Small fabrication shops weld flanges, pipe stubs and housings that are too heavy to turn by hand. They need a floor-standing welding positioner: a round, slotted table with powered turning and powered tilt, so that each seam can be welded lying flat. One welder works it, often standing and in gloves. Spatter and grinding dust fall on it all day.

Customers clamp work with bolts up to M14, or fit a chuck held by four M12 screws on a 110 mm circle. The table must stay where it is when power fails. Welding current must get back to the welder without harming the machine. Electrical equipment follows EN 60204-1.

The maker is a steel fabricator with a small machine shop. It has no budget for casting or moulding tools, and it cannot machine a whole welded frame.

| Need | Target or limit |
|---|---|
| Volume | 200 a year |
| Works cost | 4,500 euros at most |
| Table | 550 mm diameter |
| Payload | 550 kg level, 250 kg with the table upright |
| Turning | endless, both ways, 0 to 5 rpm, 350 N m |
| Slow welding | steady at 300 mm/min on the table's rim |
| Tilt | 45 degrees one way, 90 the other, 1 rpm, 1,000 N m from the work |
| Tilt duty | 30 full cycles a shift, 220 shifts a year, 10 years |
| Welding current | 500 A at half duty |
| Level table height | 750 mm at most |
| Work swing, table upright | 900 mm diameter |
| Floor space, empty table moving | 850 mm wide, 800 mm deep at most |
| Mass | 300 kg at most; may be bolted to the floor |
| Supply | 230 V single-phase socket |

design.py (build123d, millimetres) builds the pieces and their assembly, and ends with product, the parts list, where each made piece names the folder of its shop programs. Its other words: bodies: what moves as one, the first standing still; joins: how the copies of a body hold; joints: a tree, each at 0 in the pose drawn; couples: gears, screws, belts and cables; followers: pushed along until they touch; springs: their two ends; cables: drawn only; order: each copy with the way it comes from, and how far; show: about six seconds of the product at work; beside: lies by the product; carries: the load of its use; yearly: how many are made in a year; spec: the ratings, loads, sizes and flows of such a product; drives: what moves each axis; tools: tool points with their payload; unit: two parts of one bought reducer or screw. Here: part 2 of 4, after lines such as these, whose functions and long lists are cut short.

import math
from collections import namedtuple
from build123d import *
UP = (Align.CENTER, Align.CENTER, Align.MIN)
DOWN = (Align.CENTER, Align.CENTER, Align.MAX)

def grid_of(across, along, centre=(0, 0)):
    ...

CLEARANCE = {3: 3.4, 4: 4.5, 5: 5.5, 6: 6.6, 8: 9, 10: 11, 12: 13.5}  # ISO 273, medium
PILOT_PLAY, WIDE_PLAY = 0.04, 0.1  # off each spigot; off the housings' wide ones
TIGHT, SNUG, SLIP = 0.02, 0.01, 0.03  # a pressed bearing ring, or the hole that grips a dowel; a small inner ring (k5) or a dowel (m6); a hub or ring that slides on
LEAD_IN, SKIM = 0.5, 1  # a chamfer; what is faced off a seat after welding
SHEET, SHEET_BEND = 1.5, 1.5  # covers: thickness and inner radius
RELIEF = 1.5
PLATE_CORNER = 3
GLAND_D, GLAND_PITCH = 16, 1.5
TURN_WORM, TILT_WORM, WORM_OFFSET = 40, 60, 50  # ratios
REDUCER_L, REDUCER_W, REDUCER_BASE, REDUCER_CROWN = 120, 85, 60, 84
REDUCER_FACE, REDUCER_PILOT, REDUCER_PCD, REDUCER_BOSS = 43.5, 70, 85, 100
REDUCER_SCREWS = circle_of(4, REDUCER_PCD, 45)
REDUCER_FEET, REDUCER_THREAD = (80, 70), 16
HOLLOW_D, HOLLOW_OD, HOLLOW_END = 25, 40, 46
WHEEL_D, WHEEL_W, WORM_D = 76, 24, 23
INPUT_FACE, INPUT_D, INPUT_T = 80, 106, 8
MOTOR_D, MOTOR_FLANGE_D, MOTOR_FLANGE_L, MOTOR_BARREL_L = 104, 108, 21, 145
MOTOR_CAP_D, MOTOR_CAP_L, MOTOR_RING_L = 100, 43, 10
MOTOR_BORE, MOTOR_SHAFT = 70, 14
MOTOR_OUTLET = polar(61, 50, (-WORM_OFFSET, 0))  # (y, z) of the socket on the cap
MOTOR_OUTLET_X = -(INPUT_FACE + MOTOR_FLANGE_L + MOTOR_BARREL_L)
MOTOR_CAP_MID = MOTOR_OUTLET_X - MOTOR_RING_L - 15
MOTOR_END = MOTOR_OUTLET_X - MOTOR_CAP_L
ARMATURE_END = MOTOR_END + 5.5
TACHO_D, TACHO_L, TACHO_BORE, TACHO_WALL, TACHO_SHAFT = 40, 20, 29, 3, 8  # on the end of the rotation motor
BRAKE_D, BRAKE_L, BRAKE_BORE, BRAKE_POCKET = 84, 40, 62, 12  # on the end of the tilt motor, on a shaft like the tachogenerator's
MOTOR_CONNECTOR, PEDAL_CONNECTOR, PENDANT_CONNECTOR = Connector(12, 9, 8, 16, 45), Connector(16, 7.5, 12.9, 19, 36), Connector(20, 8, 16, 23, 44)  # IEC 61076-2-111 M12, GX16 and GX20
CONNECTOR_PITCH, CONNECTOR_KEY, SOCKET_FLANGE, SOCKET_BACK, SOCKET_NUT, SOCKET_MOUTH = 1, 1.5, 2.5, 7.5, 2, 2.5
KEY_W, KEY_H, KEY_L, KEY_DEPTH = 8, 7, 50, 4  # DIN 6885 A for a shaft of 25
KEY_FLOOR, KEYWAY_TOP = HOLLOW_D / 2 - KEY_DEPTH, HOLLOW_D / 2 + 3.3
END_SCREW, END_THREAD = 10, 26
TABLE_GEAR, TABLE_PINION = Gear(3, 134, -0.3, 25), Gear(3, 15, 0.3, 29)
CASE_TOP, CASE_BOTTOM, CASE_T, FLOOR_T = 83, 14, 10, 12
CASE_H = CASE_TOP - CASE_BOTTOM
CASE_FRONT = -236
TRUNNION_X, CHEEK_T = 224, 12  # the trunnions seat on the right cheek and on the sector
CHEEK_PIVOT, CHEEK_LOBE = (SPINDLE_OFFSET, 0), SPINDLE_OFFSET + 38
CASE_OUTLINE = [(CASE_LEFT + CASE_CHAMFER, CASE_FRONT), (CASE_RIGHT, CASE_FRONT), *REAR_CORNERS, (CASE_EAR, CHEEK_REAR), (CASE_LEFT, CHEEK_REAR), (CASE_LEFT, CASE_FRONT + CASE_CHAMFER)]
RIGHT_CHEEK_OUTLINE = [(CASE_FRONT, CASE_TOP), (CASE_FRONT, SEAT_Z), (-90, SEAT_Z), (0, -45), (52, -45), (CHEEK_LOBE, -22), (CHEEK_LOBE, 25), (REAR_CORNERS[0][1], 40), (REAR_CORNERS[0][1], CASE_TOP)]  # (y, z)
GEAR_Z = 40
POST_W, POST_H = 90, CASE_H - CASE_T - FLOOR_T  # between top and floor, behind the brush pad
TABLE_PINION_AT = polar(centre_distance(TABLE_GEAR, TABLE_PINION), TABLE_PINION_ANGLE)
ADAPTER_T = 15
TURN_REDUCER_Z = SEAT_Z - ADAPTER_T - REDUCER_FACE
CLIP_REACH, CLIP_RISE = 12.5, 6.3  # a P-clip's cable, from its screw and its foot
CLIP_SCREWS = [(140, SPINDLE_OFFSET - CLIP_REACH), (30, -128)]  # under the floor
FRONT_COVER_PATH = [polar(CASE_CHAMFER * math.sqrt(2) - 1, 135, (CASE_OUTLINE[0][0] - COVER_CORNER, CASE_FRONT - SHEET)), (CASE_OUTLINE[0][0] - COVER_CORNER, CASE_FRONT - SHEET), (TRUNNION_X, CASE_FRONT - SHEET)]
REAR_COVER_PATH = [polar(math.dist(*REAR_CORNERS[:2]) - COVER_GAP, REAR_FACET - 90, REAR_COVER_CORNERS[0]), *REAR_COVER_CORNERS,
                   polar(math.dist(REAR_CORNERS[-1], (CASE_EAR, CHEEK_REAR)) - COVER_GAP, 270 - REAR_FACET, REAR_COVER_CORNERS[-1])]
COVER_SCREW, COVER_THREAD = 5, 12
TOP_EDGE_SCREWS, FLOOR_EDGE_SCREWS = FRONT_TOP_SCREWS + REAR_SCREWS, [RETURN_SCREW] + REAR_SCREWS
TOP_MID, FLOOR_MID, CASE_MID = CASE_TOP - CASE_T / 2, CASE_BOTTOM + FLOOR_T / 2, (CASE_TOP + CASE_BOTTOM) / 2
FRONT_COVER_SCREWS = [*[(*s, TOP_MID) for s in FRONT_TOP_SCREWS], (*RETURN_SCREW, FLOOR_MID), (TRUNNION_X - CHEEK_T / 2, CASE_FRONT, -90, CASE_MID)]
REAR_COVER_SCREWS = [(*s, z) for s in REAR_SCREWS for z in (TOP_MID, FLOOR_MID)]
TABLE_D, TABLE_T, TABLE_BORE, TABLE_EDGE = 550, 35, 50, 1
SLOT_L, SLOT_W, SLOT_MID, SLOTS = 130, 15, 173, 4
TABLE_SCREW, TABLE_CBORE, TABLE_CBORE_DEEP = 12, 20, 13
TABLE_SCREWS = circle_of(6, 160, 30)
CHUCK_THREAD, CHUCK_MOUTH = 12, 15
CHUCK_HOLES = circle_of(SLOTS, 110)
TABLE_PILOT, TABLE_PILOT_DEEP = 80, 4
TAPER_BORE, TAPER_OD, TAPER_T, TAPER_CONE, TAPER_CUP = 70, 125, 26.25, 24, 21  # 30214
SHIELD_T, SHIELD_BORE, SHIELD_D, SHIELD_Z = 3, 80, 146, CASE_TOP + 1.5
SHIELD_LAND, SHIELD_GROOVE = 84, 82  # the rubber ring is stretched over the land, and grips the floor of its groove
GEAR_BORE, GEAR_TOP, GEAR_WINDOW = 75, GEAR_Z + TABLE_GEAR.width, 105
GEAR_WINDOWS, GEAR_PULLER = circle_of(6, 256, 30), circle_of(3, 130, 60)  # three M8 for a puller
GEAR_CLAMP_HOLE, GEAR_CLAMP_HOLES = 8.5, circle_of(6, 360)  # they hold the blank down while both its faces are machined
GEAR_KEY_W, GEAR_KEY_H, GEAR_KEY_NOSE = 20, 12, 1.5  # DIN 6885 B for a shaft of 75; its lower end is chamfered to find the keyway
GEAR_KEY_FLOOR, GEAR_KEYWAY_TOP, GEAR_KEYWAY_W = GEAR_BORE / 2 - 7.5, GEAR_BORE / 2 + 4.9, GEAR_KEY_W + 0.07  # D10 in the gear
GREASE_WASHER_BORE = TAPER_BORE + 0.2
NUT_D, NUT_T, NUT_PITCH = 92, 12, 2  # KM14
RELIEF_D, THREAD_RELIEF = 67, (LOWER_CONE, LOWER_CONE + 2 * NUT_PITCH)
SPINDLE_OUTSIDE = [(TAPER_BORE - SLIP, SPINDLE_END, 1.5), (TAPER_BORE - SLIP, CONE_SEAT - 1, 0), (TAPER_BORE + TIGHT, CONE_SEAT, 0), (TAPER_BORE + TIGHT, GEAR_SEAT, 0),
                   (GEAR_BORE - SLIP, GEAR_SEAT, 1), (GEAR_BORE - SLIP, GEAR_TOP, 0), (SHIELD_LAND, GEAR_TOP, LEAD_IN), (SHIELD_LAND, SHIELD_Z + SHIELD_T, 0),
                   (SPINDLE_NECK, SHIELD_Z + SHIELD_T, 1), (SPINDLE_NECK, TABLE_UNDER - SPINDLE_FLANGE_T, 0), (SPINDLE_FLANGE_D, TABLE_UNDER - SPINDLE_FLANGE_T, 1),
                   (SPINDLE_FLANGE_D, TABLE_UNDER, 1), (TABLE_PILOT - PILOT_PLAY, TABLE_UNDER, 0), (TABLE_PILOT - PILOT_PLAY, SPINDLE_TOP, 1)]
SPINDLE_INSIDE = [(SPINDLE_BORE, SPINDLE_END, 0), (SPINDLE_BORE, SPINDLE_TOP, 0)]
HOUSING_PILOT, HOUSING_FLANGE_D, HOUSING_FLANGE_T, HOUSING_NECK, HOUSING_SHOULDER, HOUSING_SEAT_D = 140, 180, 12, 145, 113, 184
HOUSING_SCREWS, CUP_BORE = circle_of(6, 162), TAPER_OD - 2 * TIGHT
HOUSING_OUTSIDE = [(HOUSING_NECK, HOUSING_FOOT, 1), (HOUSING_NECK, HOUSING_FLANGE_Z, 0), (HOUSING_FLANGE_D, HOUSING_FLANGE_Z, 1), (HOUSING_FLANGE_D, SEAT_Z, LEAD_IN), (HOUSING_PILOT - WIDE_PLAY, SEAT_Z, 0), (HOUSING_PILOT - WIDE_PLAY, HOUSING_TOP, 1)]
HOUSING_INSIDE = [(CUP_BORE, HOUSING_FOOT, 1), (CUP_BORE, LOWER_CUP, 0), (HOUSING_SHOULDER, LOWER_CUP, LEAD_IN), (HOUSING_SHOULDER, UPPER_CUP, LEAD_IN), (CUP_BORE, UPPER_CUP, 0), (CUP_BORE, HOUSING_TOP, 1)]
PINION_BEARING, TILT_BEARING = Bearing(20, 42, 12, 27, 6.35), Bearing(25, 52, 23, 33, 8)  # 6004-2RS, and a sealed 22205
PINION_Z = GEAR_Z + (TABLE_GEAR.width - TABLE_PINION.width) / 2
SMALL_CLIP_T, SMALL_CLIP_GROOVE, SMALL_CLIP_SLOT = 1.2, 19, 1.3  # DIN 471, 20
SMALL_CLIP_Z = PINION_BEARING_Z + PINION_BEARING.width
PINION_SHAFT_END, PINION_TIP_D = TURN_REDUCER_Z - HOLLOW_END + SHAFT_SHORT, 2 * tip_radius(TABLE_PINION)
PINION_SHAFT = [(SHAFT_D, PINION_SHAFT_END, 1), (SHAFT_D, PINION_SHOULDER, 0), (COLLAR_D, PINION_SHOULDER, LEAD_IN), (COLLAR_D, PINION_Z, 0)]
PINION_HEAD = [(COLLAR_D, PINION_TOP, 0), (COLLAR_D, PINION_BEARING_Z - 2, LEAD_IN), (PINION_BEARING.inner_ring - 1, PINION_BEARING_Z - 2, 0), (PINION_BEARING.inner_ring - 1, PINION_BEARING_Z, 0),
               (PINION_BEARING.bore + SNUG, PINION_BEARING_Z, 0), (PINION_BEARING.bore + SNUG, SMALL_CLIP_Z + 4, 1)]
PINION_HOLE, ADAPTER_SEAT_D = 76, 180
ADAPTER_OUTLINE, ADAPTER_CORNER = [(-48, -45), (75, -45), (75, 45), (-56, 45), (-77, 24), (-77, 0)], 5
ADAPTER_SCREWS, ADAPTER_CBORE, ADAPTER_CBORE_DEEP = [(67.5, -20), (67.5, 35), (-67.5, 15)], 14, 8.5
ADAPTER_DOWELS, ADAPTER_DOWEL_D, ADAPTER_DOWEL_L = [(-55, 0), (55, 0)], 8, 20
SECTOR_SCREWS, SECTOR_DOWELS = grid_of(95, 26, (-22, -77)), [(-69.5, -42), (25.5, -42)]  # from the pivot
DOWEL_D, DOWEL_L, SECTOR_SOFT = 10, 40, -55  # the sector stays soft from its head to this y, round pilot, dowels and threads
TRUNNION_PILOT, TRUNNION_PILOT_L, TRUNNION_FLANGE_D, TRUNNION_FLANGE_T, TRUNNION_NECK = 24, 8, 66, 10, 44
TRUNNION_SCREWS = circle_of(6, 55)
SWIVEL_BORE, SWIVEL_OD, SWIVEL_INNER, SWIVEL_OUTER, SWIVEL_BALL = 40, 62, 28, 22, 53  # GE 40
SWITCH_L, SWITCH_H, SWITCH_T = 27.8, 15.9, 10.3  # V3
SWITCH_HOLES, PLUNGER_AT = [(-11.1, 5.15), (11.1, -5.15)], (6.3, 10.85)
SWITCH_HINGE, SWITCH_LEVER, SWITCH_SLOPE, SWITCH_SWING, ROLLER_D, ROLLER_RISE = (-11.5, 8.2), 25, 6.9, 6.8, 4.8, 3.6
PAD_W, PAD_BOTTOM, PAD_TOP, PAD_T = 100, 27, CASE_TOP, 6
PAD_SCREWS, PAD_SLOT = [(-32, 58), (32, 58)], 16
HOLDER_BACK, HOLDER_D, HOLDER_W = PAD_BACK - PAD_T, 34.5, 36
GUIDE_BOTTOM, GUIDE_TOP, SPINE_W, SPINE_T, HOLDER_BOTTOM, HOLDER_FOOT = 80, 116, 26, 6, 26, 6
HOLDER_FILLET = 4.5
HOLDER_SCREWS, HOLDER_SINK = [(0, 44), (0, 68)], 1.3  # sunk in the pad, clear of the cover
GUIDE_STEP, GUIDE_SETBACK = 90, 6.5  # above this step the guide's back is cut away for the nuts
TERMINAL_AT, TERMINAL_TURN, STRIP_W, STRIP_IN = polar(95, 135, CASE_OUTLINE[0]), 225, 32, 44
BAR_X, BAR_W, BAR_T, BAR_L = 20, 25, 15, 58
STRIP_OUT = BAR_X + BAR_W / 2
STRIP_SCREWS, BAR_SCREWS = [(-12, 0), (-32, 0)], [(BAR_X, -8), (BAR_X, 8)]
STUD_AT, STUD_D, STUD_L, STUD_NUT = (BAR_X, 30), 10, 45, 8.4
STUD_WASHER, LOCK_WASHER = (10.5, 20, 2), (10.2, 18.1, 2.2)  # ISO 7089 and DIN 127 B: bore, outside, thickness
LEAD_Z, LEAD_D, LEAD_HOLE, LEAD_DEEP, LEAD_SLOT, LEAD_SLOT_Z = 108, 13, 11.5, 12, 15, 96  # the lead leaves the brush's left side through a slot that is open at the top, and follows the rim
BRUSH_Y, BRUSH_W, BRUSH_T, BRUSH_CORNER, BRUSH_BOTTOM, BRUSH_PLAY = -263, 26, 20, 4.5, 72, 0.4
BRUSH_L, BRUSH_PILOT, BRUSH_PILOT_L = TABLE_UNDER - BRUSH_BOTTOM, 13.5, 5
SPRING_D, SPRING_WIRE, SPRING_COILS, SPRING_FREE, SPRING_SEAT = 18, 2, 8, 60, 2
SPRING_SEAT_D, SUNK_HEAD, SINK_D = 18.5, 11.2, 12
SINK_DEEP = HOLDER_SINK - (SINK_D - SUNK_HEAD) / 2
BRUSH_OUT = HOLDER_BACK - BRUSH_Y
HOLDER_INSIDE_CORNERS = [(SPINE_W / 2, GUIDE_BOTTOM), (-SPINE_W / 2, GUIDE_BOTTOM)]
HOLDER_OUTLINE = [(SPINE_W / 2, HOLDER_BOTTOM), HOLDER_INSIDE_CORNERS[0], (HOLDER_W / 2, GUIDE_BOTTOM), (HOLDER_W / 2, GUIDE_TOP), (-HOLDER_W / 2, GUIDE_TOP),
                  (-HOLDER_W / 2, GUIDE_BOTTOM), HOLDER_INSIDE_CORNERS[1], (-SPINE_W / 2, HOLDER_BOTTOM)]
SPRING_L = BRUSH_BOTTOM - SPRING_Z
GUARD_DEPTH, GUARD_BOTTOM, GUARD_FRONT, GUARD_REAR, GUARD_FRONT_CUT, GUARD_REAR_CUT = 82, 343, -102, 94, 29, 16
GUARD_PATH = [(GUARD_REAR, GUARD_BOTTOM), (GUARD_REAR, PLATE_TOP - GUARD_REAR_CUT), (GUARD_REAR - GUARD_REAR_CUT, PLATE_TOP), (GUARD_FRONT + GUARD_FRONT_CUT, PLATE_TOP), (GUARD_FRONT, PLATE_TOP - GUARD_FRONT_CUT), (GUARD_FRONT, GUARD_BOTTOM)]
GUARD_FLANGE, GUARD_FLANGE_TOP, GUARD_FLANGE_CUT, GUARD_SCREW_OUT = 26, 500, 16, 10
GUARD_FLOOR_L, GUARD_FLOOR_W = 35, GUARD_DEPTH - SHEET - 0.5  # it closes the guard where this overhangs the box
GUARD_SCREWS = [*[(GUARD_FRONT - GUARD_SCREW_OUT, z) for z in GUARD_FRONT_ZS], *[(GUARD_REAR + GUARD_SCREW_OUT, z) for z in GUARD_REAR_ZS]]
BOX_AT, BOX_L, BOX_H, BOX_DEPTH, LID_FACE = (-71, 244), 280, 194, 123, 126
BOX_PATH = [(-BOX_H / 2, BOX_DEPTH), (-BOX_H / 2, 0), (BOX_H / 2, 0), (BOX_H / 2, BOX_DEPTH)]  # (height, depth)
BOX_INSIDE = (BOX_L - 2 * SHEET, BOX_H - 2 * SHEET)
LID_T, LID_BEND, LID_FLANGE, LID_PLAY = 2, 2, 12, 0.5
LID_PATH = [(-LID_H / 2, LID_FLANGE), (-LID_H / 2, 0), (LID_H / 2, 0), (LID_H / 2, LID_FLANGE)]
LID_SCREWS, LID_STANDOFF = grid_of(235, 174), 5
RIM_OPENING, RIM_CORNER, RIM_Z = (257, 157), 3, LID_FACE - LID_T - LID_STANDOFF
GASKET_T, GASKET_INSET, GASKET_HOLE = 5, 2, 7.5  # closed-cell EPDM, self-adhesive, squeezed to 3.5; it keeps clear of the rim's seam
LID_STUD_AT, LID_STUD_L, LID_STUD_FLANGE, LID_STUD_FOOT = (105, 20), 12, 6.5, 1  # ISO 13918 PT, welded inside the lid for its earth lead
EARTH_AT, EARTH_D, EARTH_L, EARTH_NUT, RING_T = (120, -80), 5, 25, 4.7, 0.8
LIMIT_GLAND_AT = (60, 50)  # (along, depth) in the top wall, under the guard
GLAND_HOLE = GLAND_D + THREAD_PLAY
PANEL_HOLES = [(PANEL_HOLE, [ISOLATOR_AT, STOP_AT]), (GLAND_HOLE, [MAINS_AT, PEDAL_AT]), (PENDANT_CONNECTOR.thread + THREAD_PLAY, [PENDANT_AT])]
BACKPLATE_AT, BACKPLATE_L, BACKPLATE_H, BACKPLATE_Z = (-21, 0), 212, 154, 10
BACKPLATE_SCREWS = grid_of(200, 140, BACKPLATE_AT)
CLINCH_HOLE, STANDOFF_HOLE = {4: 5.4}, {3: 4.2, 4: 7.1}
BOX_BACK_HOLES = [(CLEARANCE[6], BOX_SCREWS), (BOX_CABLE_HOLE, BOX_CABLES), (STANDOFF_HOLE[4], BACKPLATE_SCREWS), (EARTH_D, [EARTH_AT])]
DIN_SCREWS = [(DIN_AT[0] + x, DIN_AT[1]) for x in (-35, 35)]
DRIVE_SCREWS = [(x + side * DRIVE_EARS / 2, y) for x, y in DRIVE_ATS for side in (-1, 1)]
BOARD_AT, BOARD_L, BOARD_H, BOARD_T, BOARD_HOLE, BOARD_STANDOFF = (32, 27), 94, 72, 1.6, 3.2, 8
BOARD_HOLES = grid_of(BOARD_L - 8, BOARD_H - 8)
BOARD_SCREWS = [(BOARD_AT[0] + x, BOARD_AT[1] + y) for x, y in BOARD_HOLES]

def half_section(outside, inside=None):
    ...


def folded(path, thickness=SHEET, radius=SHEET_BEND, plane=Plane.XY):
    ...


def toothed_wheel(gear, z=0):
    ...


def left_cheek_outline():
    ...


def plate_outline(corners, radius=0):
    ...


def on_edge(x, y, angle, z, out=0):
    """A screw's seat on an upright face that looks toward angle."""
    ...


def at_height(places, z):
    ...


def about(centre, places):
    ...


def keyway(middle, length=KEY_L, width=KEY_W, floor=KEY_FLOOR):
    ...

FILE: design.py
def make_case_floor():
    with BuildPart() as plate:
        extrude(plate_outline(CASE_OUTLINE), amount=FLOOR_T, dir=(0, 0, 1))
        Cylinder(HOUSING_SEAT_D / 2, SKIM, align=UP, mode=Mode.SUBTRACT)
        with Locations((0, 0, SKIM)), Locations(Rot(180, 0, 0)):
            CounterSinkHole(HOUSING_PILOT / 2, HOUSING_PILOT / 2 + LEAD_IN, counter_sink_angle=90)
        with Locations(TABLE_PINION_AT):
            Cylinder(ADAPTER_SEAT_D / 2, SKIM, align=UP, mode=Mode.SUBTRACT)
            Hole(PINION_HOLE / 2)
        with Locations(*HOUSING_SCREWS, *about(TABLE_PINION_AT, ADAPTER_SCREWS)):
            Hole(8 / 2)
        with Locations(*about(TABLE_PINION_AT, ADAPTER_DOWELS)):
            Hole((ADAPTER_DOWEL_D - TIGHT) / 2)
        with Locations(*CLIP_SCREWS):
            Hole(5 / 2)
        with Locations(*[on_edge(*screw, FLOOR_T / 2) for screw in FLOOR_EDGE_SCREWS]):
            Hole(COVER_SCREW / 2, COVER_THREAD)
    return plate.part


def make_right_cheek():
    with BuildPart() as cheek:
        extrude(plate_outline(RIGHT_CHEEK_OUTLINE), amount=CHEEK_T, dir=(0, 0, 1))
        with Locations((*CHEEK_PIVOT, CHEEK_T)):
            CounterSinkHole(TRUNNION_PILOT / 2, TRUNNION_PILOT / 2 + LEAD_IN, counter_sink_angle=90)
        with Locations(*about(CHEEK_PIVOT, TRUNNION_SCREWS)):
            Hole(6 / 2)
        with Locations(on_edge(CASE_FRONT, CASE_MID, 180, CHEEK_T / 2)):
            Hole(COVER_SCREW / 2, COVER_THREAD)
    return cheek.part


def make_left_cheek():
    with BuildPart() as cheek:
        extrude(left_cheek_outline(), amount=CHEEK_T, dir=(0, 0, 1))
        with Locations(*about(CHEEK_PIVOT, SECTOR_SCREWS)):
            Hole(10 / 2)
        with Locations(*about(CHEEK_PIVOT, SECTOR_DOWELS)):
            Hole((DOWEL_D - TIGHT) / 2)
    return cheek.part


def make_case_post():
    with BuildPart() as post:
        with Locations((0, CASE_BOTTOM + FLOOR_T + POST_H / 2)):
            Box(POST_W, POST_H, CHEEK_T, align=UP)
        with Locations(*PAD_SCREWS):
            Hole(6 / 2)
    return post.part


def make_front_cover():
    with BuildPart() as cover:
        extrude(folded(FRONT_COVER_PATH, plane=Plane.XY.offset(CASE_BOTTOM)), amount=CASE_H, dir=(0, 0, 1))
        with Locations(*[on_edge(*screw) for screw in FRONT_COVER_SCREWS]):
            Cylinder(CLEARANCE[COVER_SCREW] / 2, 4 * SHEET, mode=Mode.SUBTRACT)
        with Locations(*[on_edge(x, CASE_FRONT, -90, z) for x, z in PAD_SCREWS]):
            Cylinder(CLEARANCE[6] / 2, 4 * SHEET, mode=Mode.SUBTRACT)
    return cover.part


def make_rear_cover():
    with BuildPart() as cover:
        extrude(folded(REAR_COVER_PATH, plane=Plane.XY.offset(CASE_BOTTOM)), amount=CASE_H, dir=(0, 0, 1))
        with Locations(*[on_edge(*screw) for screw in REAR_COVER_SCREWS]):
            Cylinder(CLEARANCE[COVER_SCREW] / 2, 4 * SHEET, mode=Mode.SUBTRACT)
    return cover.part


# ================================================================ rotation joint
def make_spindle_housing():
    with BuildPart() as housing:
        revolve(half_section(HOUSING_OUTSIDE, HOUSING_INSIDE), Axis.Z)
        with Locations(*HOUSING_SCREWS):
            Hole(CLEARANCE[8] / 2)
    return housing.part


def make_spindle():
    with BuildPart() as spindle:
        revolve(half_section(SPINDLE_OUTSIDE, SPINDLE_INSIDE), Axis.Z)
        with BuildSketch(Plane.XZ):
            with Locations((RELIEF_D / 2, THREAD_RELIEF[0])):
                Rectangle(TAPER_BORE - RELIEF_D, 2 * NUT_PITCH, align=(Align.MIN, Align.MIN))
            with Locations((SHIELD_GROOVE / 2, SHIELD_Z)):
                Rectangle(SHIELD_LAND - SHIELD_GROOVE, SHIELD_T, align=(Align.MIN, Align.MIN))
        revolve(axis=Axis.Z, mode=Mode.SUBTRACT)
        extrude(keyway(GEAR_Z + TABLE_GEAR.width / 2, TABLE_GEAR.width + GEAR_KEY_W, GEAR_KEY_W, GEAR_KEY_FLOOR), amount=GEAR_KEY_H, mode=Mode.SUBTRACT)
        with Locations(*TABLE_SCREWS):
            Hole(TABLE_SCREW / 2)
    return spindle.part


def make_dust_shield():
    with BuildPart() as shield:
        Cylinder(SHIELD_D / 2, SHIELD_T, align=UP)
        Hole(SHIELD_BORE / 2)
    return shield.part


def make_grease_washer():
    with BuildPart() as washer:
        Cylinder(SHIELD_D / 2, SHEET, align=UP)
        Hole(GREASE_WASHER_BORE / 2)
    return washer.part


def make_table_gear():
    with BuildPart() as gear:
        extrude(toothed_wheel(TABLE_GEAR), amount=TABLE_GEAR.width, dir=(0, 0, 1))
        with Locations((0, 0, TABLE_GEAR.width)):
            CounterSinkHole(GEAR_BORE / 2, GEAR_BORE / 2 + LEAD_IN, counter_sink_angle=90)
        Box(GEAR_KEYWAY_TOP, GEAR_KEYWAY_W, TABLE_GEAR.width, align=(Align.MIN, Align.CENTER, Align.MIN), mode=Mode.SUBTRACT)
        with Locations(*GEAR_WINDOWS):
            Hole(GEAR_WINDOW / 2)
        with Locations(*GEAR_PULLER):
            Hole(8 / 2)
        with Locations(*GEAR_CLAMP_HOLES):
            Hole(GEAR_CLAMP_HOLE / 2)
    return gear.part


def make_table_pinion():
    with BuildPart() as pinion:
        revolve(half_section(PINION_SHAFT + PINION_HEAD), Axis.Z)
        extrude(toothed_wheel(TABLE_PINION, PINION_Z), amount=TABLE_PINION.width, dir=(0, 0, 1))
        with BuildSketch(Plane.XZ):
            with Locations((SMALL_CLIP_GROOVE / 2, SMALL_CLIP_Z)):
                Rectangle(PINION_BEARING.bore - SMALL_CLIP_GROOVE, SMALL_CLIP_SLOT, align=(Align.MIN, Align.MIN))
        revolve(axis=Axis.Z, mode=Mode.SUBTRACT)
        extrude(keyway(TURN_REDUCER_Z), amount=KEY_H, mode=Mode.SUBTRACT)
        with Locations(Location((0, 0, PINION_SHAFT_END), (180, 0, 0))):
            Hole(END_SCREW / 2, END_THREAD)
    return pinion.part


def make_reducer_adapter():
    with BuildPart() as adapter:
        extrude(plate_outline(ADAPTER_OUTLINE, ADAPTER_CORNER), amount=ADAPTER_T, dir=(0, 0, 1))
        with Locations(Rot(180, 0, 0)):
            CounterSinkHole(REDUCER_PILOT / 2, REDUCER_PILOT / 2 + LEAD_IN, counter_sink_angle=90)
        with Locations(*at_height(REDUCER_SCREWS, ADAPTER_T)):
            CounterBoreHole(CLEARANCE[8] / 2, ADAPTER_CBORE / 2, ADAPTER_CBORE_DEEP)
        with Locations(*ADAPTER_SCREWS):
            Hole(CLEARANCE[8] / 2)
        with Locations(*ADAPTER_DOWELS):
            Hole(ADAPTER_DOWEL_D / 2)
    return adapter.part


def make_faceplate():
    with BuildPart() as table:
        Cylinder(TABLE_D / 2, TABLE_T, align=UP)
        chamfer(table.edges().filter_by(GeomType.CIRCLE), TABLE_EDGE)
        with Locations((0, 0, TABLE_T)):
            CounterSinkHole(TABLE_BORE / 2, TABLE_BORE / 2 + TABLE_EDGE, counter_sink_angle=90)
        Hole(TABLE_PILOT / 2, TABLE_PILOT_DEEP)
        chamfer(table.faces().sort_by(Axis.Z)[0].inner_wires()[0].edges(), LEAD_IN)
        with BuildSketch():
            with PolarLocations(SLOT_MID, SLOTS):
                SlotOverall(SLOT_L, SLOT_W)
        extrude(amount=TABLE_T, mode=Mode.SUBTRACT)
        with Locations(*at_height(TABLE_SCREWS, TABLE_T)):
            CounterBoreHole(CLEARANCE[TABLE_SCREW] / 2, TABLE_CBORE / 2, TABLE_CBORE_DEEP)
        with Locations(*at_height(CHUCK_HOLES, TABLE_T)):
            CounterSinkHole(CHUCK_THREAD / 2, CHUCK_MOUTH / 2, counter_sink_angle=90)
    return table.part


# ================================================================ welding return; pad and holder: x across, y up the spindle, z away from the cradle
def make_brush_pad():
    with BuildPart() as pad:
        with Locations((0, PAD_BOTTOM)):
            Box(PAD_W, PAD_TOP - PAD_BOTTOM, PAD_T, align=(Align.CENTER, Align.MIN, Align.MIN))
        with BuildSketch():
            with Locations(*PAD_SCREWS):
                SlotOverall(PAD_SLOT, CLEARANCE[6], rotation=90)
        extrude(amount=PAD_T, mode=Mode.SUBTRACT)
        with Locations(*[Location((x, y, SINK_DEEP), (180, 0, 0)) for x, y in HOLDER_SCREWS]):
            CounterSinkHole(CLEARANCE[5] / 2, SINK_D / 2, counter_sink_angle=90)  # for ISO 10642 M5
    return pad.part


def holder_outline():
    with BuildSketch() as outline:
        Polygon(*HOLDER_OUTLINE, align=None)
        fillet(outline.vertices().filter_by(lambda v: any(math.dist((v.X, v.Y), p) < 0.01 for p in HOLDER_INSIDE_CORNERS)), HOLDER_FILLET)
    return outline.sketch


def make_brush_holder():
    with BuildPart() as holder:
        extrude(holder_outline(), amount=HOLDER_D, dir=(0, 0, 1))
        with Locations((0, HOLDER_BOTTOM + HOLDER_FOOT, SPINE_T)):
            Box(2 * HOLDER_W, GUIDE_BOTTOM - HOLDER_BOTTOM - HOLDER_FOOT, HOLDER_D, align=(Align.CENTER, Align.MIN, Align.MIN), mode=Mode.SUBTRACT)
        with Locations((0, GUIDE_STEP)):
            Box(2 * HOLDER_W, GUIDE_TOP - GUIDE_STEP, GUIDE_SETBACK, align=(Align.CENTER, Align.MIN, Align.MIN), mode=Mode.SUBTRACT)
        with BuildSketch(Plane((0, GUIDE_TOP, BRUSH_OUT), x_dir=(1, 0, 0), z_dir=(0, -1, 0))):
            RectangleRounded(BRUSH_W + BRUSH_PLAY, BRUSH_T + BRUSH_PLAY, BRUSH_CORNER)
        extrude(amount=GUIDE_TOP - GUIDE_BOTTOM, mode=Mode.SUBTRACT)
        with Locations((0, LEAD_SLOT_Z, BRUSH_OUT)):
            Box(HOLDER_W, GUIDE_TOP - LEAD_SLOT_Z, LEAD_SLOT, align=(Align.MAX, Align.MIN, Align.CENTER), mode=Mode.SUBTRACT)
        with Locations(on_edge(0, HOLDER_BOTTOM + HOLDER_FOOT, 90, BRUSH_OUT)):
            Hole(SPRING_SEAT_D / 2, SPRING_SEAT)
        with Locations(*HOLDER_SCREWS):
            Hole(5 / 2)
    return holder.part


def make_terminal_strip():
    with BuildPart() as strip:
        with BuildSketch():
            with Locations((-STRIP_IN, 0)):
                RectangleRounded(STRIP_IN + STRIP_OUT, STRIP_W, PLATE_CORNER, align=(Align.MIN, Align.CENTER))
        extrude(amount=PAD_T)
        with Locations(*at_height(STRIP_SCREWS, PAD_T), *[Location((x, y, 0), (180, 0, 0)) for x, y in BAR_SCREWS]):
            CounterSinkHole(CLEARANCE[5] / 2, SINK_D / 2, counter_sink_angle=90)  # for ISO 10642 M5
    return strip.part


def make_terminal_bar():
    with BuildPart() as bar:
        with Locations((BAR_X, -STRIP_W / 2)):
            Box(BAR_W, BAR_L, BAR_T, align=(Align.CENTER, Align.MIN, Align.MIN))
        with Locations(*BAR_SCREWS):
            Hole(5 / 2)
        with Locations(STUD_AT):
            Hole(STUD_D / 2)
    return bar.part


def make_brush():
    """It stands on its spring; the lead is soldered into the hole in its side."""
    with BuildPart() as brush:
        with BuildSketch():
            RectangleRounded(BRUSH_W, BRUSH_T, BRUSH_CORNER)
        extrude(amount=BRUSH_L)
        chamfer(brush.edges().group_by(Axis.Z)[-1], LEAD_IN)
        Cylinder(BRUSH_PILOT / 2, BRUSH_PILOT_L, align=DOWN)
        with Locations(on_edge(-BRUSH_W / 2, 0, 180, LEAD_Z - BRUSH_BOTTOM)):
            Hole(LEAD_HOLE / 2, LEAD_DEEP)
    return brush.part


def make_brush_spring():
    with BuildPart() as spring:
        Cylinder(SPRING_D / 2, SPRING_L, align=UP)
        Hole(SPRING_D / 2 - SPRING_WIRE)
    return spring.part

# ================================================================ guard and control box
def guard_flange(wall, way):
    """The flange on the wall at y = wall, pointing toward way, as seen on the plate."""
    return [(wall + way * SHEET_BEND, GUARD_BOTTOM), (wall + way * GUARD_FLANGE, GUARD_BOTTOM), (wall + way * GUARD_FLANGE, GUARD_FLANGE_TOP - GUARD_FLANGE_CUT),
            (wall + way * (GUARD_FLANGE - GUARD_FLANGE_CUT), GUARD_FLANGE_TOP), (wall + way * SHEET_BEND, GUARD_FLANGE_TOP)][::way]


def bend_section(plane, centre, way):
    """A square bend, from below its centre round to the side that way gives."""
    with BuildSketch(plane) as section:
        with Locations(centre):
            Circle(SHEET + SHEET_BEND)
            Circle(SHEET_BEND, mode=Mode.SUBTRACT)
            Rectangle(2 * SHEET + SHEET_BEND, 2 * SHEET + SHEET_BEND, align=(Align.MIN if way > 0 else Align.MAX, Align.MAX), mode=Mode.INTERSECT)
    return section.sketch


def make_guard_hood():
    zone, length = SHEET + SHEET_BEND, GUARD_FLANGE_TOP - GUARD_BOTTOM
    with BuildPart() as hood:
        extrude(folded(GUARD_PATH), amount=GUARD_DEPTH - SHEET, dir=(0, 0, 1))
        with Locations((0, GUARD_BOTTOM)):
            Box(2 * BOX_L, length, zone, align=(Align.CENTER, Align.MIN, Align.MIN), mode=Mode.SUBTRACT)
        with Locations((0, GUARD_FLANGE_TOP)):
            Box(2 * BOX_L, RELIEF, zone + RELIEF, align=(Align.CENTER, Align.MIN, Align.MIN), mode=Mode.SUBTRACT)
        for wall, way in ((GUARD_FRONT, -1), (GUARD_REAR, 1)):
            extrude(bend_section(Plane.XZ.offset(-GUARD_BOTTOM), (wall + way * SHEET_BEND, zone), -way), amount=length, dir=(0, 1, 0))
            extrude(plate_outline(guard_flange(wall, way)), amount=SHEET, dir=(0, 0, 1))
        with Locations(*GUARD_SCREWS):
            Hole(CLEARANCE[6] / 2)
    return hood.part


def end_outline(path):
    """The plate that closes the end of a folded strip."""
    with BuildSketch() as outline:
        with BuildLine():
            FilletPolyline(*path, radius=SHEET + SHEET_BEND)
            Line(path[-1], path[0])
        make_face()
    return outline.sketch


def make_guard_cheek():
    with BuildPart() as cheek:
        extrude(end_outline(GUARD_PATH), amount=SHEET, dir=(0, 0, 1))
    return cheek.part


def make_guard_floor():
    with BuildPart() as floor:
        Box(GUARD_FLOOR_W, GUARD_FLOOR_L, SHEET, align=(Align.MAX, Align.MAX, Align.MIN))
    return floor.part


def make_control_box():
    """Back, top and bottom."""
    with BuildPart() as box:
        extrude(folded(BOX_PATH, plane=Plane.YZ), amount=BOX_INSIDE[0] / 2, both=True)
        for diameter, places in BOX_BACK_HOLES:
            with Locations(*places):
                Hole(diameter / 2)
        with Locations(on_edge(LIMIT_GLAND_AT[0], BOX_H / 2, 90, LIMIT_GLAND_AT[1])):
            Hole(GLAND_HOLE / 2, 2 * SHEET)
    return box.part


def make_box_end():
    with BuildPart() as end:
        extrude(end_outline(BOX_PATH), amount=SHEET, dir=(0, 0, 1))
    return end.part


def make_control_panel():
    with BuildPart() as panel:
        extrude(end_outline(BOX_PATH), amount=SHEET, dir=(0, 0, 1))
        for diameter, places in PANEL_HOLES:
            with Locations(*places):
                Hole(diameter / 2)
    return panel.part


def make_box_rim():
    with BuildPart() as rim:
        with BuildSketch():
            Rectangle(*BOX_INSIDE)
            RectangleRounded(*RIM_OPENING, RIM_CORNER, mode=Mode.SUBTRACT)
        extrude(amount=SHEET)
        with Locations(*LID_SCREWS):
            Hole(STANDOFF_HOLE[4] / 2)
    return rim.part


def make_lid_gasket():
    with BuildPart() as gasket:
        with BuildSketch():
            RectangleRounded(*[size - 2 * GASKET_INSET for size in BOX_INSIDE], RIM_CORNER)
            RectangleRounded(*RIM_OPENING, RIM_CORNER, mode=Mode.SUBTRACT)
        extrude(amount=GASKET_T)
        with Locations(*LID_SCREWS):
            Hole(GASKET_HOLE / 2)
    return gasket.part


def make_box_lid():
    """Its z = 0 is the outer face."""
    with BuildPart() as lid:
        extrude(folded(LID_PATH, LID_T, LID_BEND, Plane.YZ), amount=BOX_L / 2, both=True)
        with Locations(*LID_SCREWS):
            Hole(CLEARANCE[4] / 2)
    return lid.part


def make_backplate():
    with BuildPart() as plate:
        with BuildSketch():
            with Locations(BACKPLATE_AT):
                RectangleRounded(BACKPLATE_L, BACKPLATE_H, PLATE_CORNER)
        extrude(amount=SHEET)
        with Locations(*BACKPLATE_SCREWS):
            Hole(CLEARANCE[4] / 2)
        with Locations(*DIN_SCREWS, *DRIVE_SCREWS):
            Hole(CLINCH_HOLE[4] / 2)
        with Locations(*BOARD_SCREWS):
            Hole(STANDOFF_HOLE[3] / 2)
    return plate.part


def make_relay_board():
    with BuildPart() as board:
        Box(BOARD_L, BOARD_H, BOARD_T, align=UP)
        with Locations(*BOARD_HOLES):
            Hole(BOARD_HOLE / 2)
    return board.part


# ================================================================ bought: the gearmotor
def along_worm(x):
    return Plane((x, -WORM_OFFSET, 0), x_dir=(0, 1, 0), z_dir=(-1, 0, 0))


def socket_stub(connector):
    """The threaded mouth of a round socket, with the key that clocks its plug."""
    with BuildPart() as stub:
        Cylinder(connector.thread / 2, connector.stub, align=UP)
        Hole(connector.insert / 2 + 0.1)
        with Locations((connector.insert / 2 - 1, 0)):
            Box(1.5, CONNECTOR_KEY, connector.stub, align=(Align.MIN, Align.CENTER, Align.MIN))
    return stub.part


def round_plug(connector):
    # Body, contacts and turning ring are one solid
    with BuildPart() as plug:
        Cylinder(connector.grip / 2, connector.length, align=UP)
        chamfer(plug.edges().filter_by(GeomType.CIRCLE).sort_by(Axis.Z)[-1], 8, 3)
        Cylinder(connector.thread / 2, connector.stub + 0.5, align=UP, mode=Mode.SUBTRACT)
        Cylinder(connector.insert / 2, connector.stub + 0.5, align=UP)
        with Locations((connector.insert / 2 - 1.1, 0)):
            Box(1.5, CONNECTOR_KEY + 0.2, connector.stub + 0.5, align=(Align.MIN, Align.CENTER, Align.MIN), mode=Mode.SUBTRACT)
    return plug.part


def motor_socket():
    return Plane((MOTOR_OUTLET_X, *MOTOR_OUTLET), x_dir=(0, 1, 0), z_dir=(1, 0, 0)).location


def make_reducer_case():
    half_l, half_w, middle, height = REDUCER_L / 2, REDUCER_W / 2, (REDUCER_BASE - REDUCER_CROWN) / 2, REDUCER_BASE + REDUCER_CROWN
    lug, waist, sunk = 27, 27, 8
    with BuildPart() as case:
        with Locations((0, middle)):
            Box(REDUCER_L, height, REDUCER_W)
        fillet(case.edges().filter_by(Axis.Z), 3)
        with BuildSketch(Plane.XY.offset(-waist)):  # the channel between the two side frames
            with Locations((0, middle)):
                Rectangle(REDUCER_L + 2, height + 2)
                RectangleRounded(REDUCER_L - 2 * sunk, height - 2 * sunk, 14, mode=Mode.SUBTRACT)
        extrude(amount=2 * waist, mode=Mode.SUBTRACT)
        with Locations(*[(0, 1 - REDUCER_CROWN, z) for z in (-18, -9, 0, 9, 18)]):  # cooling fins over the worm
            Box(REDUCER_L - 2 * sunk - 4, 2 * sunk, 2.5, align=(Align.CENTER, Align.MIN, Align.CENTER))
        for side in (1, -1):
            with BuildSketch(Plane.XY.offset(side * half_w)):  # the sunk side, round the corner lugs
                with Locations((0, middle)):
                    Rectangle(REDUCER_L - 10, height - 2 * lug)
                    Rectangle(REDUCER_L - 2 * lug, height - 12)
            extrude(amount=-side * 6, mode=Mode.SUBTRACT)
            with Locations((0, -REDUCER_CROWN, side * half_w), (0, REDUCER_BASE, side * half_w)):
                Box(REDUCER_L - 2 * lug, 2 * 3, 2 * 11, mode=Mode.SUBTRACT)
            with Locations(*[(x, -REDUCER_CROWN, side * REDUCER_FEET[1] / 2) for x in (-52, -40, 40, 52)]):  # cored pockets in the lugs
                Box(8.5, 2 * 7, 8.5, mode=Mode.SUBTRACT)
            with Locations(*[Location((x, y, side * REDUCER_FEET[1] / 2), (0, 90, 0)) for x in (-half_l, half_l) for y in (14 - REDUCER_CROWN, REDUCER_BASE - 20)]):
                Cylinder(8.5 / 2, 2 * 10, mode=Mode.SUBTRACT)
        Cylinder(REDUCER_BOSS / 2, 2 * REDUCER_FACE)
        Cylinder((REDUCER_PILOT - PILOT_PLAY) / 2, 2 * HOLLOW_END)
        with Locations((0, 16 - REDUCER_CROWN)):  # a rib on each sunk side
            Box(REDUCER_L - 2 * lug - 12, 7, REDUCER_W - 3)
        with Locations((-half_l, -WORM_OFFSET)):  # webs to the input flange
            Box(INPUT_FACE - INPUT_T - half_l, 4, REDUCER_W - 12, align=(Align.MAX, Align.CENTER, Align.CENTER))
        with Locations(along_worm(half_l)):
            Cylinder(28, REDUCER_L, align=UP)
        with Locations(along_worm(-half_l)):
            Cone(28, 36, INPUT_FACE - INPUT_T - half_l, align=UP)
        with Locations(along_worm(INPUT_T - INPUT_FACE)):
            Cylinder(INPUT_D / 2, INPUT_T, align=UP)
        with BuildSketch(along_worm(INPUT_T - INPUT_FACE)):  # heads of the motor's four bolts
            with Locations(*REDUCER_SCREWS):
                RegularPolygon(5, 6, major_radius=False)
        extrude(amount=-4)
        with Locations(on_edge(-20, sunk - REDUCER_CROWN, -90, 0)):  # oil plug
            Cylinder(8, sunk, align=UP)
        with BuildSketch(Plane((-20, -REDUCER_CROWN, 0), z_dir=(0, 1, 0))):
            RegularPolygon(3, 6, major_radius=False)
        extrude(amount=4, mode=Mode.SUBTRACT)
        Cylinder(WHEEL_D / 2 + 2, WHEEL_W + 4, mode=Mode.SUBTRACT)
        Cylinder(HOLLOW_OD / 2 + 0.05, 2 * HOLLOW_END, mode=Mode.SUBTRACT)
        with Locations(along_worm(0)):
            Cylinder(WORM_D / 2 + 2, 64, mode=Mode.SUBTRACT)
        with Locations(along_worm(half_l - 10)):
            Cylinder(MOTOR_SHAFT / 2 + 0.05, REDUCER_L + INPUT_FACE, align=UP, mode=Mode.SUBTRACT)
        with Locations(*[Location((x, y, side * REDUCER_FACE), (90 - side * 90, 0, 0)) for side in (1, -1) for x, y in REDUCER_SCREWS], *[on_edge(x, REDUCER_BASE, 90, z) for x, z in grid_of(*REDUCER_FEET)]):
            Hole(8 / 2, REDUCER_THREAD)
    return case.part


def make_reducer_cap():
    with BuildPart() as cap:
        with Locations(along_worm(REDUCER_L / 2)):
            Cylinder(54 / 2, 3, align=DOWN)
        fillet(cap.edges().filter_by(GeomType.CIRCLE).sort_by(Axis.X)[-1], 1.5)
    return cap.part


def make_worm_wheel():
    with BuildPart() as wheel:
        Cylinder(HOLLOW_OD / 2, 2 * HOLLOW_END)
        Cylinder(WHEEL_D / 2, WHEEL_W)
        Hole(HOLLOW_D / 2)
        Box(KEYWAY_TOP, KEY_W, 2 * HOLLOW_END, align=(Align.MIN, Align.CENTER, Align.CENTER), mode=Mode.SUBTRACT)
    return wheel.part


def make_motor_flange():
    with BuildPart() as flange:
        with Locations(along_worm(-INPUT_FACE)):
            Cylinder(MOTOR_FLANGE_D / 2, MOTOR_FLANGE_L, align=UP)
            Cylinder(MOTOR_SHAFT / 2 + 0.05, MOTOR_FLANGE_L, align=UP, mode=Mode.SUBTRACT)
        chamfer(flange.edges().filter_by(GeomType.CIRCLE).group_by(SortBy.RADIUS)[-1], 1.5)
    return flange.part


def make_motor_barrel():
    with BuildPart() as barrel:
        with Locations(along_worm(-INPUT_FACE - MOTOR_FLANGE_L)):
            Cylinder(MOTOR_D / 2, MOTOR_BARREL_L, align=UP)
            Cylinder(MOTOR_BORE / 2, MOTOR_BARREL_L, align=UP, mode=Mode.SUBTRACT)
    return barrel.part


def round_cap(angles, radius, x=MOTOR_CAP_MID):
    """Places that look outward from the motor's axis; the angles run from +z toward -y."""
    return [Location((x, -WORM_OFFSET, 0), (angle, 0, 0)) * Pos(0, 0, radius) for angle in angles]


def make_motor_cap():
    with BuildPart() as cap:
        with Locations(along_worm(-INPUT_FACE - MOTOR_FLANGE_L - MOTOR_BARREL_L)):
            Cylinder(MOTOR_FLANGE_D / 2, MOTOR_RING_L, align=UP)
            Cylinder(MOTOR_CAP_D / 2, MOTOR_CAP_L, align=UP)
        fillet(cap.edges().filter_by(GeomType.CIRCLE).sort_by(Axis.X)[0], 3)
        with Locations(*round_cap((-40, -140), MOTOR_CAP_D / 2 - 2.5, MOTOR_OUTLET_X - MOTOR_RING_L)):  # two flats
            Box(MOTOR_CAP_L, MOTOR_CAP_D / 2, 5, align=(Align.MAX, Align.CENTER, Align.MIN), mode=Mode.SUBTRACT)
        with Locations(*round_cap((40, 140), MOTOR_CAP_D / 2 + 0.5)):  # the cover's screws on their pads
            Box(22, 18, 3, align=DOWN)
            Cylinder(6 / 2, 2, align=UP)
        with Locations(*round_cap((0, 180), MOTOR_CAP_D / 2 + 5)):  # the two brush caps, fluted and slotted
            Cylinder(20 / 2, 8, align=DOWN)
            Box(14, 1.6, 1.5, align=DOWN, mode=Mode.SUBTRACT)
            with PolarLocations(20 / 2, 14):
                Cylinder(1, 4.5, align=DOWN, mode=Mode.SUBTRACT)
        with Locations(*round_cap((-17, -163), MOTOR_CAP_D / 2, MOTOR_CAP_MID - 7)):  # and their locking screws
            Cylinder(4 / 2, 2)
        with Locations(motor_socket()):
            Cylinder(MOTOR_CONNECTOR.grip / 2, MOTOR_RING_L, align=DOWN)
            add(socket_stub(MOTOR_CONNECTOR))
        with Locations(along_worm(-INPUT_FACE - MOTOR_FLANGE_L - MOTOR_BARREL_L)):
            Cylinder(MOTOR_BORE / 2, 25, align=UP, mode=Mode.SUBTRACT)
            Cylinder(MOTOR_SHAFT / 2 + 0.05, MOTOR_CAP_L - 5, align=UP, mode=Mode.SUBTRACT)
        with Locations(along_worm(MOTOR_END)):  # the way out for the tachogenerator's or the brake's shaft
            Cylinder(TACHO_SHAFT / 2 + 0.05, MOTOR_CAP_L, align=DOWN, mode=Mode.SUBTRACT)
    return cap.part


def make_tachogenerator():
    """Its two leads run inside the cap to the motor's socket."""
    with BuildPart() as stator:
        with Locations(along_worm(MOTOR_END)):
            Cylinder(TACHO_D / 2, TACHO_L, align=UP)
            Cylinder(TACHO_BORE / 2, TACHO_L - TACHO_WALL, align=UP, mode=Mode.SUBTRACT)
    return stator.part


def make_tachogenerator_rotor():
    with BuildPart() as rotor:
        with Locations(along_worm(ARMATURE_END)):
            Cylinder(TACHO_SHAFT / 2, TACHO_L, align=UP)
        with Locations(along_worm(MOTOR_END - 1)):
            Cylinder(TACHO_BORE / 2 - 0.5, TACHO_L - TACHO_WALL - 2, align=UP)
    return rotor.part


def make_tilt_brake():
    """Its springs grip the disc while the coil has no current; the coil's leads run inside the cap to the motor's socket."""
    with BuildPart() as brake:
        with Locations(along_worm(MOTOR_END)):
            Cylinder(BRAKE_D / 2, BRAKE_L, align=UP)
            Cylinder(BRAKE_BORE / 2, BRAKE_POCKET, align=UP, mode=Mode.SUBTRACT)
    return brake.part


def make_tilt_brake_rotor():
    with BuildPart() as rotor:
        with Locations(along_worm(ARMATURE_END)):
            Cylinder(TACHO_SHAFT / 2, BRAKE_POCKET, align=UP)
        with Locations(along_worm(MOTOR_END - 1)):
            Cylinder(BRAKE_BORE / 2 - 0.5, BRAKE_POCKET - 2, align=UP)
    return rotor.part


def make_armature():
    barrel, tip = INPUT_FACE + MOTOR_FLANGE_L, REDUCER_L / 2 - 10.5
    with BuildPart() as armature:
        with Locations(along_worm(tip)):
            Cylinder(MOTOR_SHAFT / 2, tip - ARMATURE_END, align=UP)
        with Locations(along_worm(0)):
            Cylinder(WORM_D / 2, 60)  # the worm
        with Locations(along_worm(-barrel - MOTOR_BARREL_L / 2)):
            Cylinder(MOTOR_BORE / 2 - 0.6, MOTOR_BARREL_L - 20)
        with Locations(along_worm(-barrel - MOTOR_BARREL_L)):
            Cylinder(18, 22, align=UP)  # the commutator
    return armature.part


# ================================================================ bought: bearings and machine elements
def ring(bore, outside, height):
    with BuildPart() as piece:
        Cylinder(outside / 2, height, align=UP)
        Hole(bore / 2)
    return piece.part


def race(bore, outside, width, seat):
    with BuildPart() as piece:
        Cylinder(outside / 2, width, align=UP)
        Hole(bore / 2)
        chamfer(piece.edges().filter_by(GeomType.CIRCLE).filter_by(lambda e: abs(2 * e.radius - seat) < 0.01), 0.6)
    return piece.part


def raceway(bearing, play=0):
    """The path of the balls or rollers."""
    with BuildPart() as path:
        with Locations((0, 0, bearing.width / 2)):
            Torus((bearing.bore + bearing.outside) / 4, bearing.ball / 2 + play)
    return path.part


def inner_ring(bearing):
    with BuildPart() as piece:
        add(race(bearing.bore, bearing.inner_ring, bearing.width, bearing.bore))
        add(raceway(bearing, 0.05), mode=Mode.SUBTRACT)
    return piece.part


def outer_ring(bearing):
    """With its balls or rollers, and its seals."""
    with BuildPart() as piece:
        add(race(bearing.inner_ring + 0.1, bearing.outside, bearing.width, bearing.outside))
        add(raceway(bearing))
    return piece.part


def make_swivel_ball():
    with BuildPart() as ball:
        Sphere(SWIVEL_BALL / 2)
        Cylinder(SWIVEL_OD / 2, SWIVEL_INNER, mode=Mode.INTERSECT)
        Hole(SWIVEL_BORE / 2)
        chamfer(ball.edges().filter_by(GeomType.CIRCLE).group_by(SortBy.RADIUS)[0], 0.6)
    return ball.part


def make_swivel_socket():
    with BuildPart() as socket:
        Cylinder(SWIVEL_OD / 2, SWIVEL_OUTER)
        chamfer(socket.edges().filter_by(GeomType.CIRCLE), 1)
        Sphere(SWIVEL_BALL / 2 + 0.05, mode=Mode.SUBTRACT)
    return socket.part


def make_taper_cup():
    with BuildPart() as cup:
        Cylinder(TAPER_OD / 2, TAPER_CUP, align=UP)
        fillet(cup.edges().filter_by(GeomType.CIRCLE).sort_by(Axis.Z)[0], 1.5)
        Cone(51.6, 57.6, TAPER_CUP, align=UP, mode=Mode.SUBTRACT)
    return cup.part


def make_taper_cone():
    """The inner ring, and the cone that its rollers sweep."""
    with BuildPart() as cone:
        with BuildSketch(Plane.XZ):
            Polygon((TAPER_BORE / 2, TAPER_T - TAPER_CONE), (41, TAPER_T - TAPER_CONE), (41, 7), (52.55, 3.5), (57.25, 20), (49, 22.5), (49, TAPER_T), (TAPER_BORE / 2 + 2, TAPER_T), (TAPER_BORE / 2, TAPER_T - 2), align=None)
        revolve(axis=Axis.Z)
    return cone.part


def make_spindle_nut():
    with BuildPart() as nut:
        Cylinder(NUT_D / 2, NUT_T, align=UP)
        Hole((TAPER_BORE - SLIP) / 2)  # at the major diameter of the spindle's thread
        with PolarLocations(NUT_D / 2, 4):
            Box(2 * 3.5, 8, NUT_T, align=UP, mode=Mode.SUBTRACT)
    return nut.part


def circlip(groove, thickness, back, lug, lug_width, gap, hole):
    """DIN 471, sprung into its groove."""
    inner, across = groove / 2, (gap + lug_width) / 2
    down = math.sqrt((inner + lug - hole) ** 2 - across**2)
    with BuildPart() as clip:
        with BuildSketch() as flat:
            with Locations((0, 0.2 * back)):
                Circle(inner + 0.8 * back)
            with Locations((-across, -0.6 * inner), (across, -0.6 * inner)):
                Rectangle(lug_width, inner + lug, align=(Align.CENTER, Align.MAX))
            Circle(inner + lug, mode=Mode.INTERSECT)
            Circle(inner, mode=Mode.SUBTRACT)
            Rectangle(gap, inner + 2 * lug, align=(Align.CENTER, Align.MAX), mode=Mode.SUBTRACT)
            fillet(flat.vertices(), 0.15 * back)
            with Locations((-across, -down), (across, -down)):
                Circle(hole / 2, mode=Mode.SUBTRACT)
        extrude(amount=thickness)
    return clip.part


def bore_circlip(groove, thickness, back, lug, lug_width, gap, hole):
    """DIN 472, sprung into its groove."""
    outer, across = groove / 2, (gap + lug_width) / 2
    down = math.sqrt((outer - lug + 1.2 * hole) ** 2 - across**2)
    with BuildPart() as clip:
        with BuildSketch():
            Circle(outer)
            with Locations((0, -0.2 * back)):
                Circle(outer - 0.8 * back, mode=Mode.SUBTRACT)
            with Locations((0, -outer)):
                Rectangle(gap + 2 * lug_width, 2 * lug, align=(Align.CENTER, Align.MIN))
            Circle(outer, mode=Mode.INTERSECT)
            Circle(outer - lug, mode=Mode.SUBTRACT)
            Rectangle(gap, groove, align=(Align.CENTER, Align.MAX), mode=Mode.SUBTRACT)
            with Locations((-across, -down), (across, -down)):
                Circle(hole / 2, mode=Mode.SUBTRACT)
        extrude(amount=thickness)
    return clip.part


def make_shaft_key():
    with BuildPart() as key:
        with BuildSketch():
            SlotOverall(KEY_L, KEY_W)
        extrude(amount=KEY_H)
        chamfer(key.edges().group_by(Axis.Z)[0] + key.edges().group_by(Axis.Z)[-1], 0.3)
    return key.part


def make_gear_key():
    with BuildPart() as key:
        with Locations((GEAR_KEY_FLOOR, 0)):
            Box(GEAR_KEY_H, GEAR_KEY_W, TABLE_GEAR.width, align=(Align.MIN, Align.CENTER, Align.MIN))
        chamfer(key.edges().group_by(Axis.Z)[0].filter_by(Axis.X), GEAR_KEY_NOSE)
    return key.part


def dowel(diameter, length):
    with BuildPart() as pin:
        Cylinder(diameter / 2, length, align=UP)
        chamfer(pin.edges().filter_by(GeomType.CIRCLE), diameter / 10)
    return pin.part


HEADS = {"ISO4762": {5: (8.5, 5, 4), 6: (10, 6, 5), 8: (13, 8, 6), 10: (16, 10, 8), 12: (18, 12, 10)},  # across, high, socket
         "ISO7380": {5: (9.5, 2.75, 3), 6: (10.5, 3.3, 4)}, "ISO7045": {3: (5.6, 2.4, 3), 4: (8, 3.1, 4.4)},
         "ISO4017": {8: (13, 5.3, 0), 10: (16, 6.4, 0)}, "ISO10642": {5: (SUNK_HEAD, 3.1, 3)}}


def screw(standard, d, length):
    across, high, socket = HEADS[standard][d]
    top = 0 if standard == "ISO10642" else high
    with BuildPart() as piece:
        Cylinder(d / 2, length, align=DOWN)
        chamfer(piece.edges().filter_by(GeomType.CIRCLE).sort_by(Axis.Z)[0], min(0.6, 0.12 * d))
        if standard == "ISO4017":
            with BuildSketch():
                RegularPolygon(across / 2, 6, major_radius=False)
            extrude(amount=high)
        elif standard == "ISO10642":
            Cone(d / 2, across / 2, high, align=DOWN)
        else:
            Cylinder(across / 2, high, align=UP)
            fillet(piece.edges().filter_by(GeomType.CIRCLE).sort_by(Axis.Z)[-1], d / 10 if standard == "ISO4762" else high * 0.5 if standard == "ISO7045" else high * 0.8)
        if socket:
            with BuildSketch(Plane.XY.offset(top)):
                if standard == "ISO7045":
                    Rectangle(socket, d / 5)
                    Rectangle(d / 5, socket)
                else:
                    RegularPolygon(socket / 2, 6, major_radius=False)
            extrude(amount=-0.55 * high, mode=Mode.SUBTRACT)
    return piece.part


def hex_nut(d, across, high):
    with BuildPart() as nut:
        with BuildSketch():
            RegularPolygon(across / 2, 6, major_radius=False)
        extrude(amount=high)
        Hole(d / 2)
    return nut.part


def make_clinch_nut():
    with BuildPart() as nut:
        Cylinder(7.9 / 2, 2, align=UP)
        Cylinder(CLINCH_HOLE[4] / 2, 0.9, align=DOWN)
        Hole(4 / 2)
    return nut.part


def make_lock_washer():
    """Pressed flat."""
    bore, outside, thickness = LOCK_WASHER
    with BuildPart() as washer:
        add(ring(bore, outside, thickness))
        with Locations(Location((outside / 2, 0, thickness / 2), (30, 0, 0))):
            Box(outside / 2, 0.5, 4 * thickness, mode=Mode.SUBTRACT)
    return washer.part


def make_lid_stud():
    with BuildPart() as stud:
        Cylinder(LID_STUD_FLANGE / 2, LID_STUD_FOOT, align=UP)
        Cylinder(EARTH_D / 2, LID_STUD_L, align=UP)
        chamfer(stud.edges().group_by(Axis.Z)[-1], LEAD_IN)
    return stud.part


def lug(hole, width, thickness, length, tube):
    with BuildPart() as terminal:
        Cylinder(width / 2, thickness, align=UP)
        Box(length - width, tube, thickness, align=(Align.MIN, Align.CENTER, Align.MIN))
        with Locations(Location((length - width / 2, 0, tube / 2), (0, 90, 0))):
            Cylinder(tube / 2 - 0.05, 0.4 * length, align=DOWN)
        Hole(hole / 2)
    return terminal.part


# ================================================================ bought: electrics; panel parts seat on the wall's outer face at z = 0
def make_switch_body():
    with BuildPart() as body:
        Box(SWITCH_L, SWITCH_H, SWITCH_T, align=UP)
        with Locations(*at_height([SWITCH_HINGE], 1.2), *at_height([SWITCH_HINGE], SWITCH_T - 1.2)):
            Box(3, 2, 2.4)
        with Locations((*SWITCH_HINGE, SWITCH_T / 2)):
            Cylinder(0.8, SWITCH_T - 2, mode=Mode.SUBTRACT)
        with Locations(*SWITCH_HOLES):
            Hole(3.1 / 2)
        with Locations(on_edge(PLUNGER_AT[0], SWITCH_H / 2, 90, SWITCH_T / 2)):
            Hole(4 / 2, 6)
        with Locations((-9, -SWITCH_H / 2, SWITCH_T / 2)):
            Box(0.5, 2 * 8, 4.8)  # common
        with Locations(*[(SWITCH_L / 2, y, SWITCH_T / 2) for y in (4.5, -1.5)]):
            Box(8, 0.5, 4.8, align=(Align.MIN, Align.CENTER, Align.CENTER))  # normally closed, normally open
    return body.part


def make_switch_lever():
    with BuildPart() as lever:
        with Locations(Location((*SWITCH_HINGE, SWITCH_T / 2), SWITCH_SLOPE)):
            Cylinder(0.7, SWITCH_T - 2.2)
            with Locations((SWITCH_LEVER / 2, 0.65)):
                Box(SWITCH_LEVER, 0.5, 4.4)
            with Locations(*[(SWITCH_LEVER, 2.1, z) for z in (-1.95, 1.95)]):
                Box(3, 3.4, 0.5)
            with Locations((SWITCH_LEVER, ROLLER_RISE)):
                Cylinder(ROLLER_D / 2, 3.2)
                Cylinder(0.8, 5)
        with Locations(on_edge(*PLUNGER_AT, 90, SWITCH_T / 2)):
            Cylinder(3 / 2, 4, align=DOWN)
    return lever.part


BARREL_D, BARREL_L, BLOCK_DEPTH = 22, 12, 40  # 22 mm panel devices
BLOCK_BACK = BOX_L / 2 - SHEET - BLOCK_DEPTH


def make_selector_plate():
    with BuildPart() as plate:
        with BuildSketch():
            RectangleRounded(48, 48, 4)
        extrude(amount=5)
        Cylinder(BARREL_D / 2, BARREL_L, align=DOWN)
        Hole(6 / 2)
        with Locations((0, 0, -BARREL_L)):
            Cylinder(10.2 / 2, 2, align=UP, mode=Mode.SUBTRACT)
    return plate.part


def make_selector_knob():
    with BuildPart() as knob:
        with Locations((0, 0, 5)):
            Cylinder(29 / 2, 6, align=UP)
            Box(9, 34, 20, align=UP)
            Cylinder(6 / 2, 5 + BARREL_L, align=DOWN)
        with Locations((0, 0, -BARREL_L)):
            Cylinder(10 / 2, 2, align=UP)
    return knob.part


def contact_block(across, high):
    with BuildPart() as block:
        with Locations((0, 0, -SHEET)):
            Box(across, high, BLOCK_DEPTH, align=DOWN)
            Hole(BARREL_D / 2, BARREL_L)
    return block.part


def push_button(head, rise):
    with BuildPart() as button:
        Cylinder(BARREL_D / 2, BARREL_L, align=DOWN)
        Cylinder(29.5 / 2, 11, align=UP)
        Cylinder(BARREL_D / 2, rise - 1, align=UP)
        with Locations((0, 0, rise)):
            Cylinder(head / 2, rise / 2, align=DOWN)
        fillet(button.edges().filter_by(GeomType.CIRCLE).sort_by(Axis.Z)[-1], rise / 8)
    return button.part


GLAND_H, GLAND_THREAD = 23, 15  # the long thread lines side plate and box wall


def make_cable_gland():
    with BuildPart() as gland:
        with BuildSketch():
            RegularPolygon(19 / 2, 6, major_radius=False)
        extrude(amount=5.5)
        Cylinder(18.5 / 2, GLAND_H, align=UP)
        fillet(gland.edges().filter_by(GeomType.CIRCLE).sort_by(Axis.Z)[-1], 4)
        Cylinder(GLAND_D / 2, GLAND_THREAD, align=DOWN)
        Hole(8.2 / 2)
    return gland.part


def panel_socket(connector):
    with BuildPart() as socket:
        with Locations((0, 0, -SHEET)):
            Cylinder(connector.grip / 2, SOCKET_FLANGE, align=DOWN)
            Cylinder(connector.thread / 2, SOCKET_BACK, align=DOWN)
            Cylinder(connector.thread / 2, SHEET + SOCKET_MOUTH, align=UP)
        with Locations((0, 0, SOCKET_MOUTH)):
            add(socket_stub(connector))
    return socket.part


def make_cable_clip():
    """The screw stands at the origin; the cable runs along x."""
    with BuildPart() as clip:
        Box(12, 12, 1.6, align=UP)
        Box(12, CLIP_REACH, 1.6, align=(Align.CENTER, Align.MAX, Align.MIN))
        with Locations(Location((0, -CLIP_REACH, CLIP_RISE), (0, 90, 0))):
            Cylinder(CLIP_RISE - 0.05, 12)
            Hole(8.2 / 2)
        Hole(5.3 / 2)
    return clip.part


DIN_W, DIN_H, DIN_CROWN, DIN_BARB, DIN_ARM = 35, 7.5, 27, 0.6, 22  # EN 60715 rail, and the catches on it
MODULE_H, MODULE_SHOULDER, MODULE_NOSE, MODULE_TERMINAL, MODULE_WIRE = 82, 50, 68, 32, 16.5  # wires enter top and bottom, so high and from so far
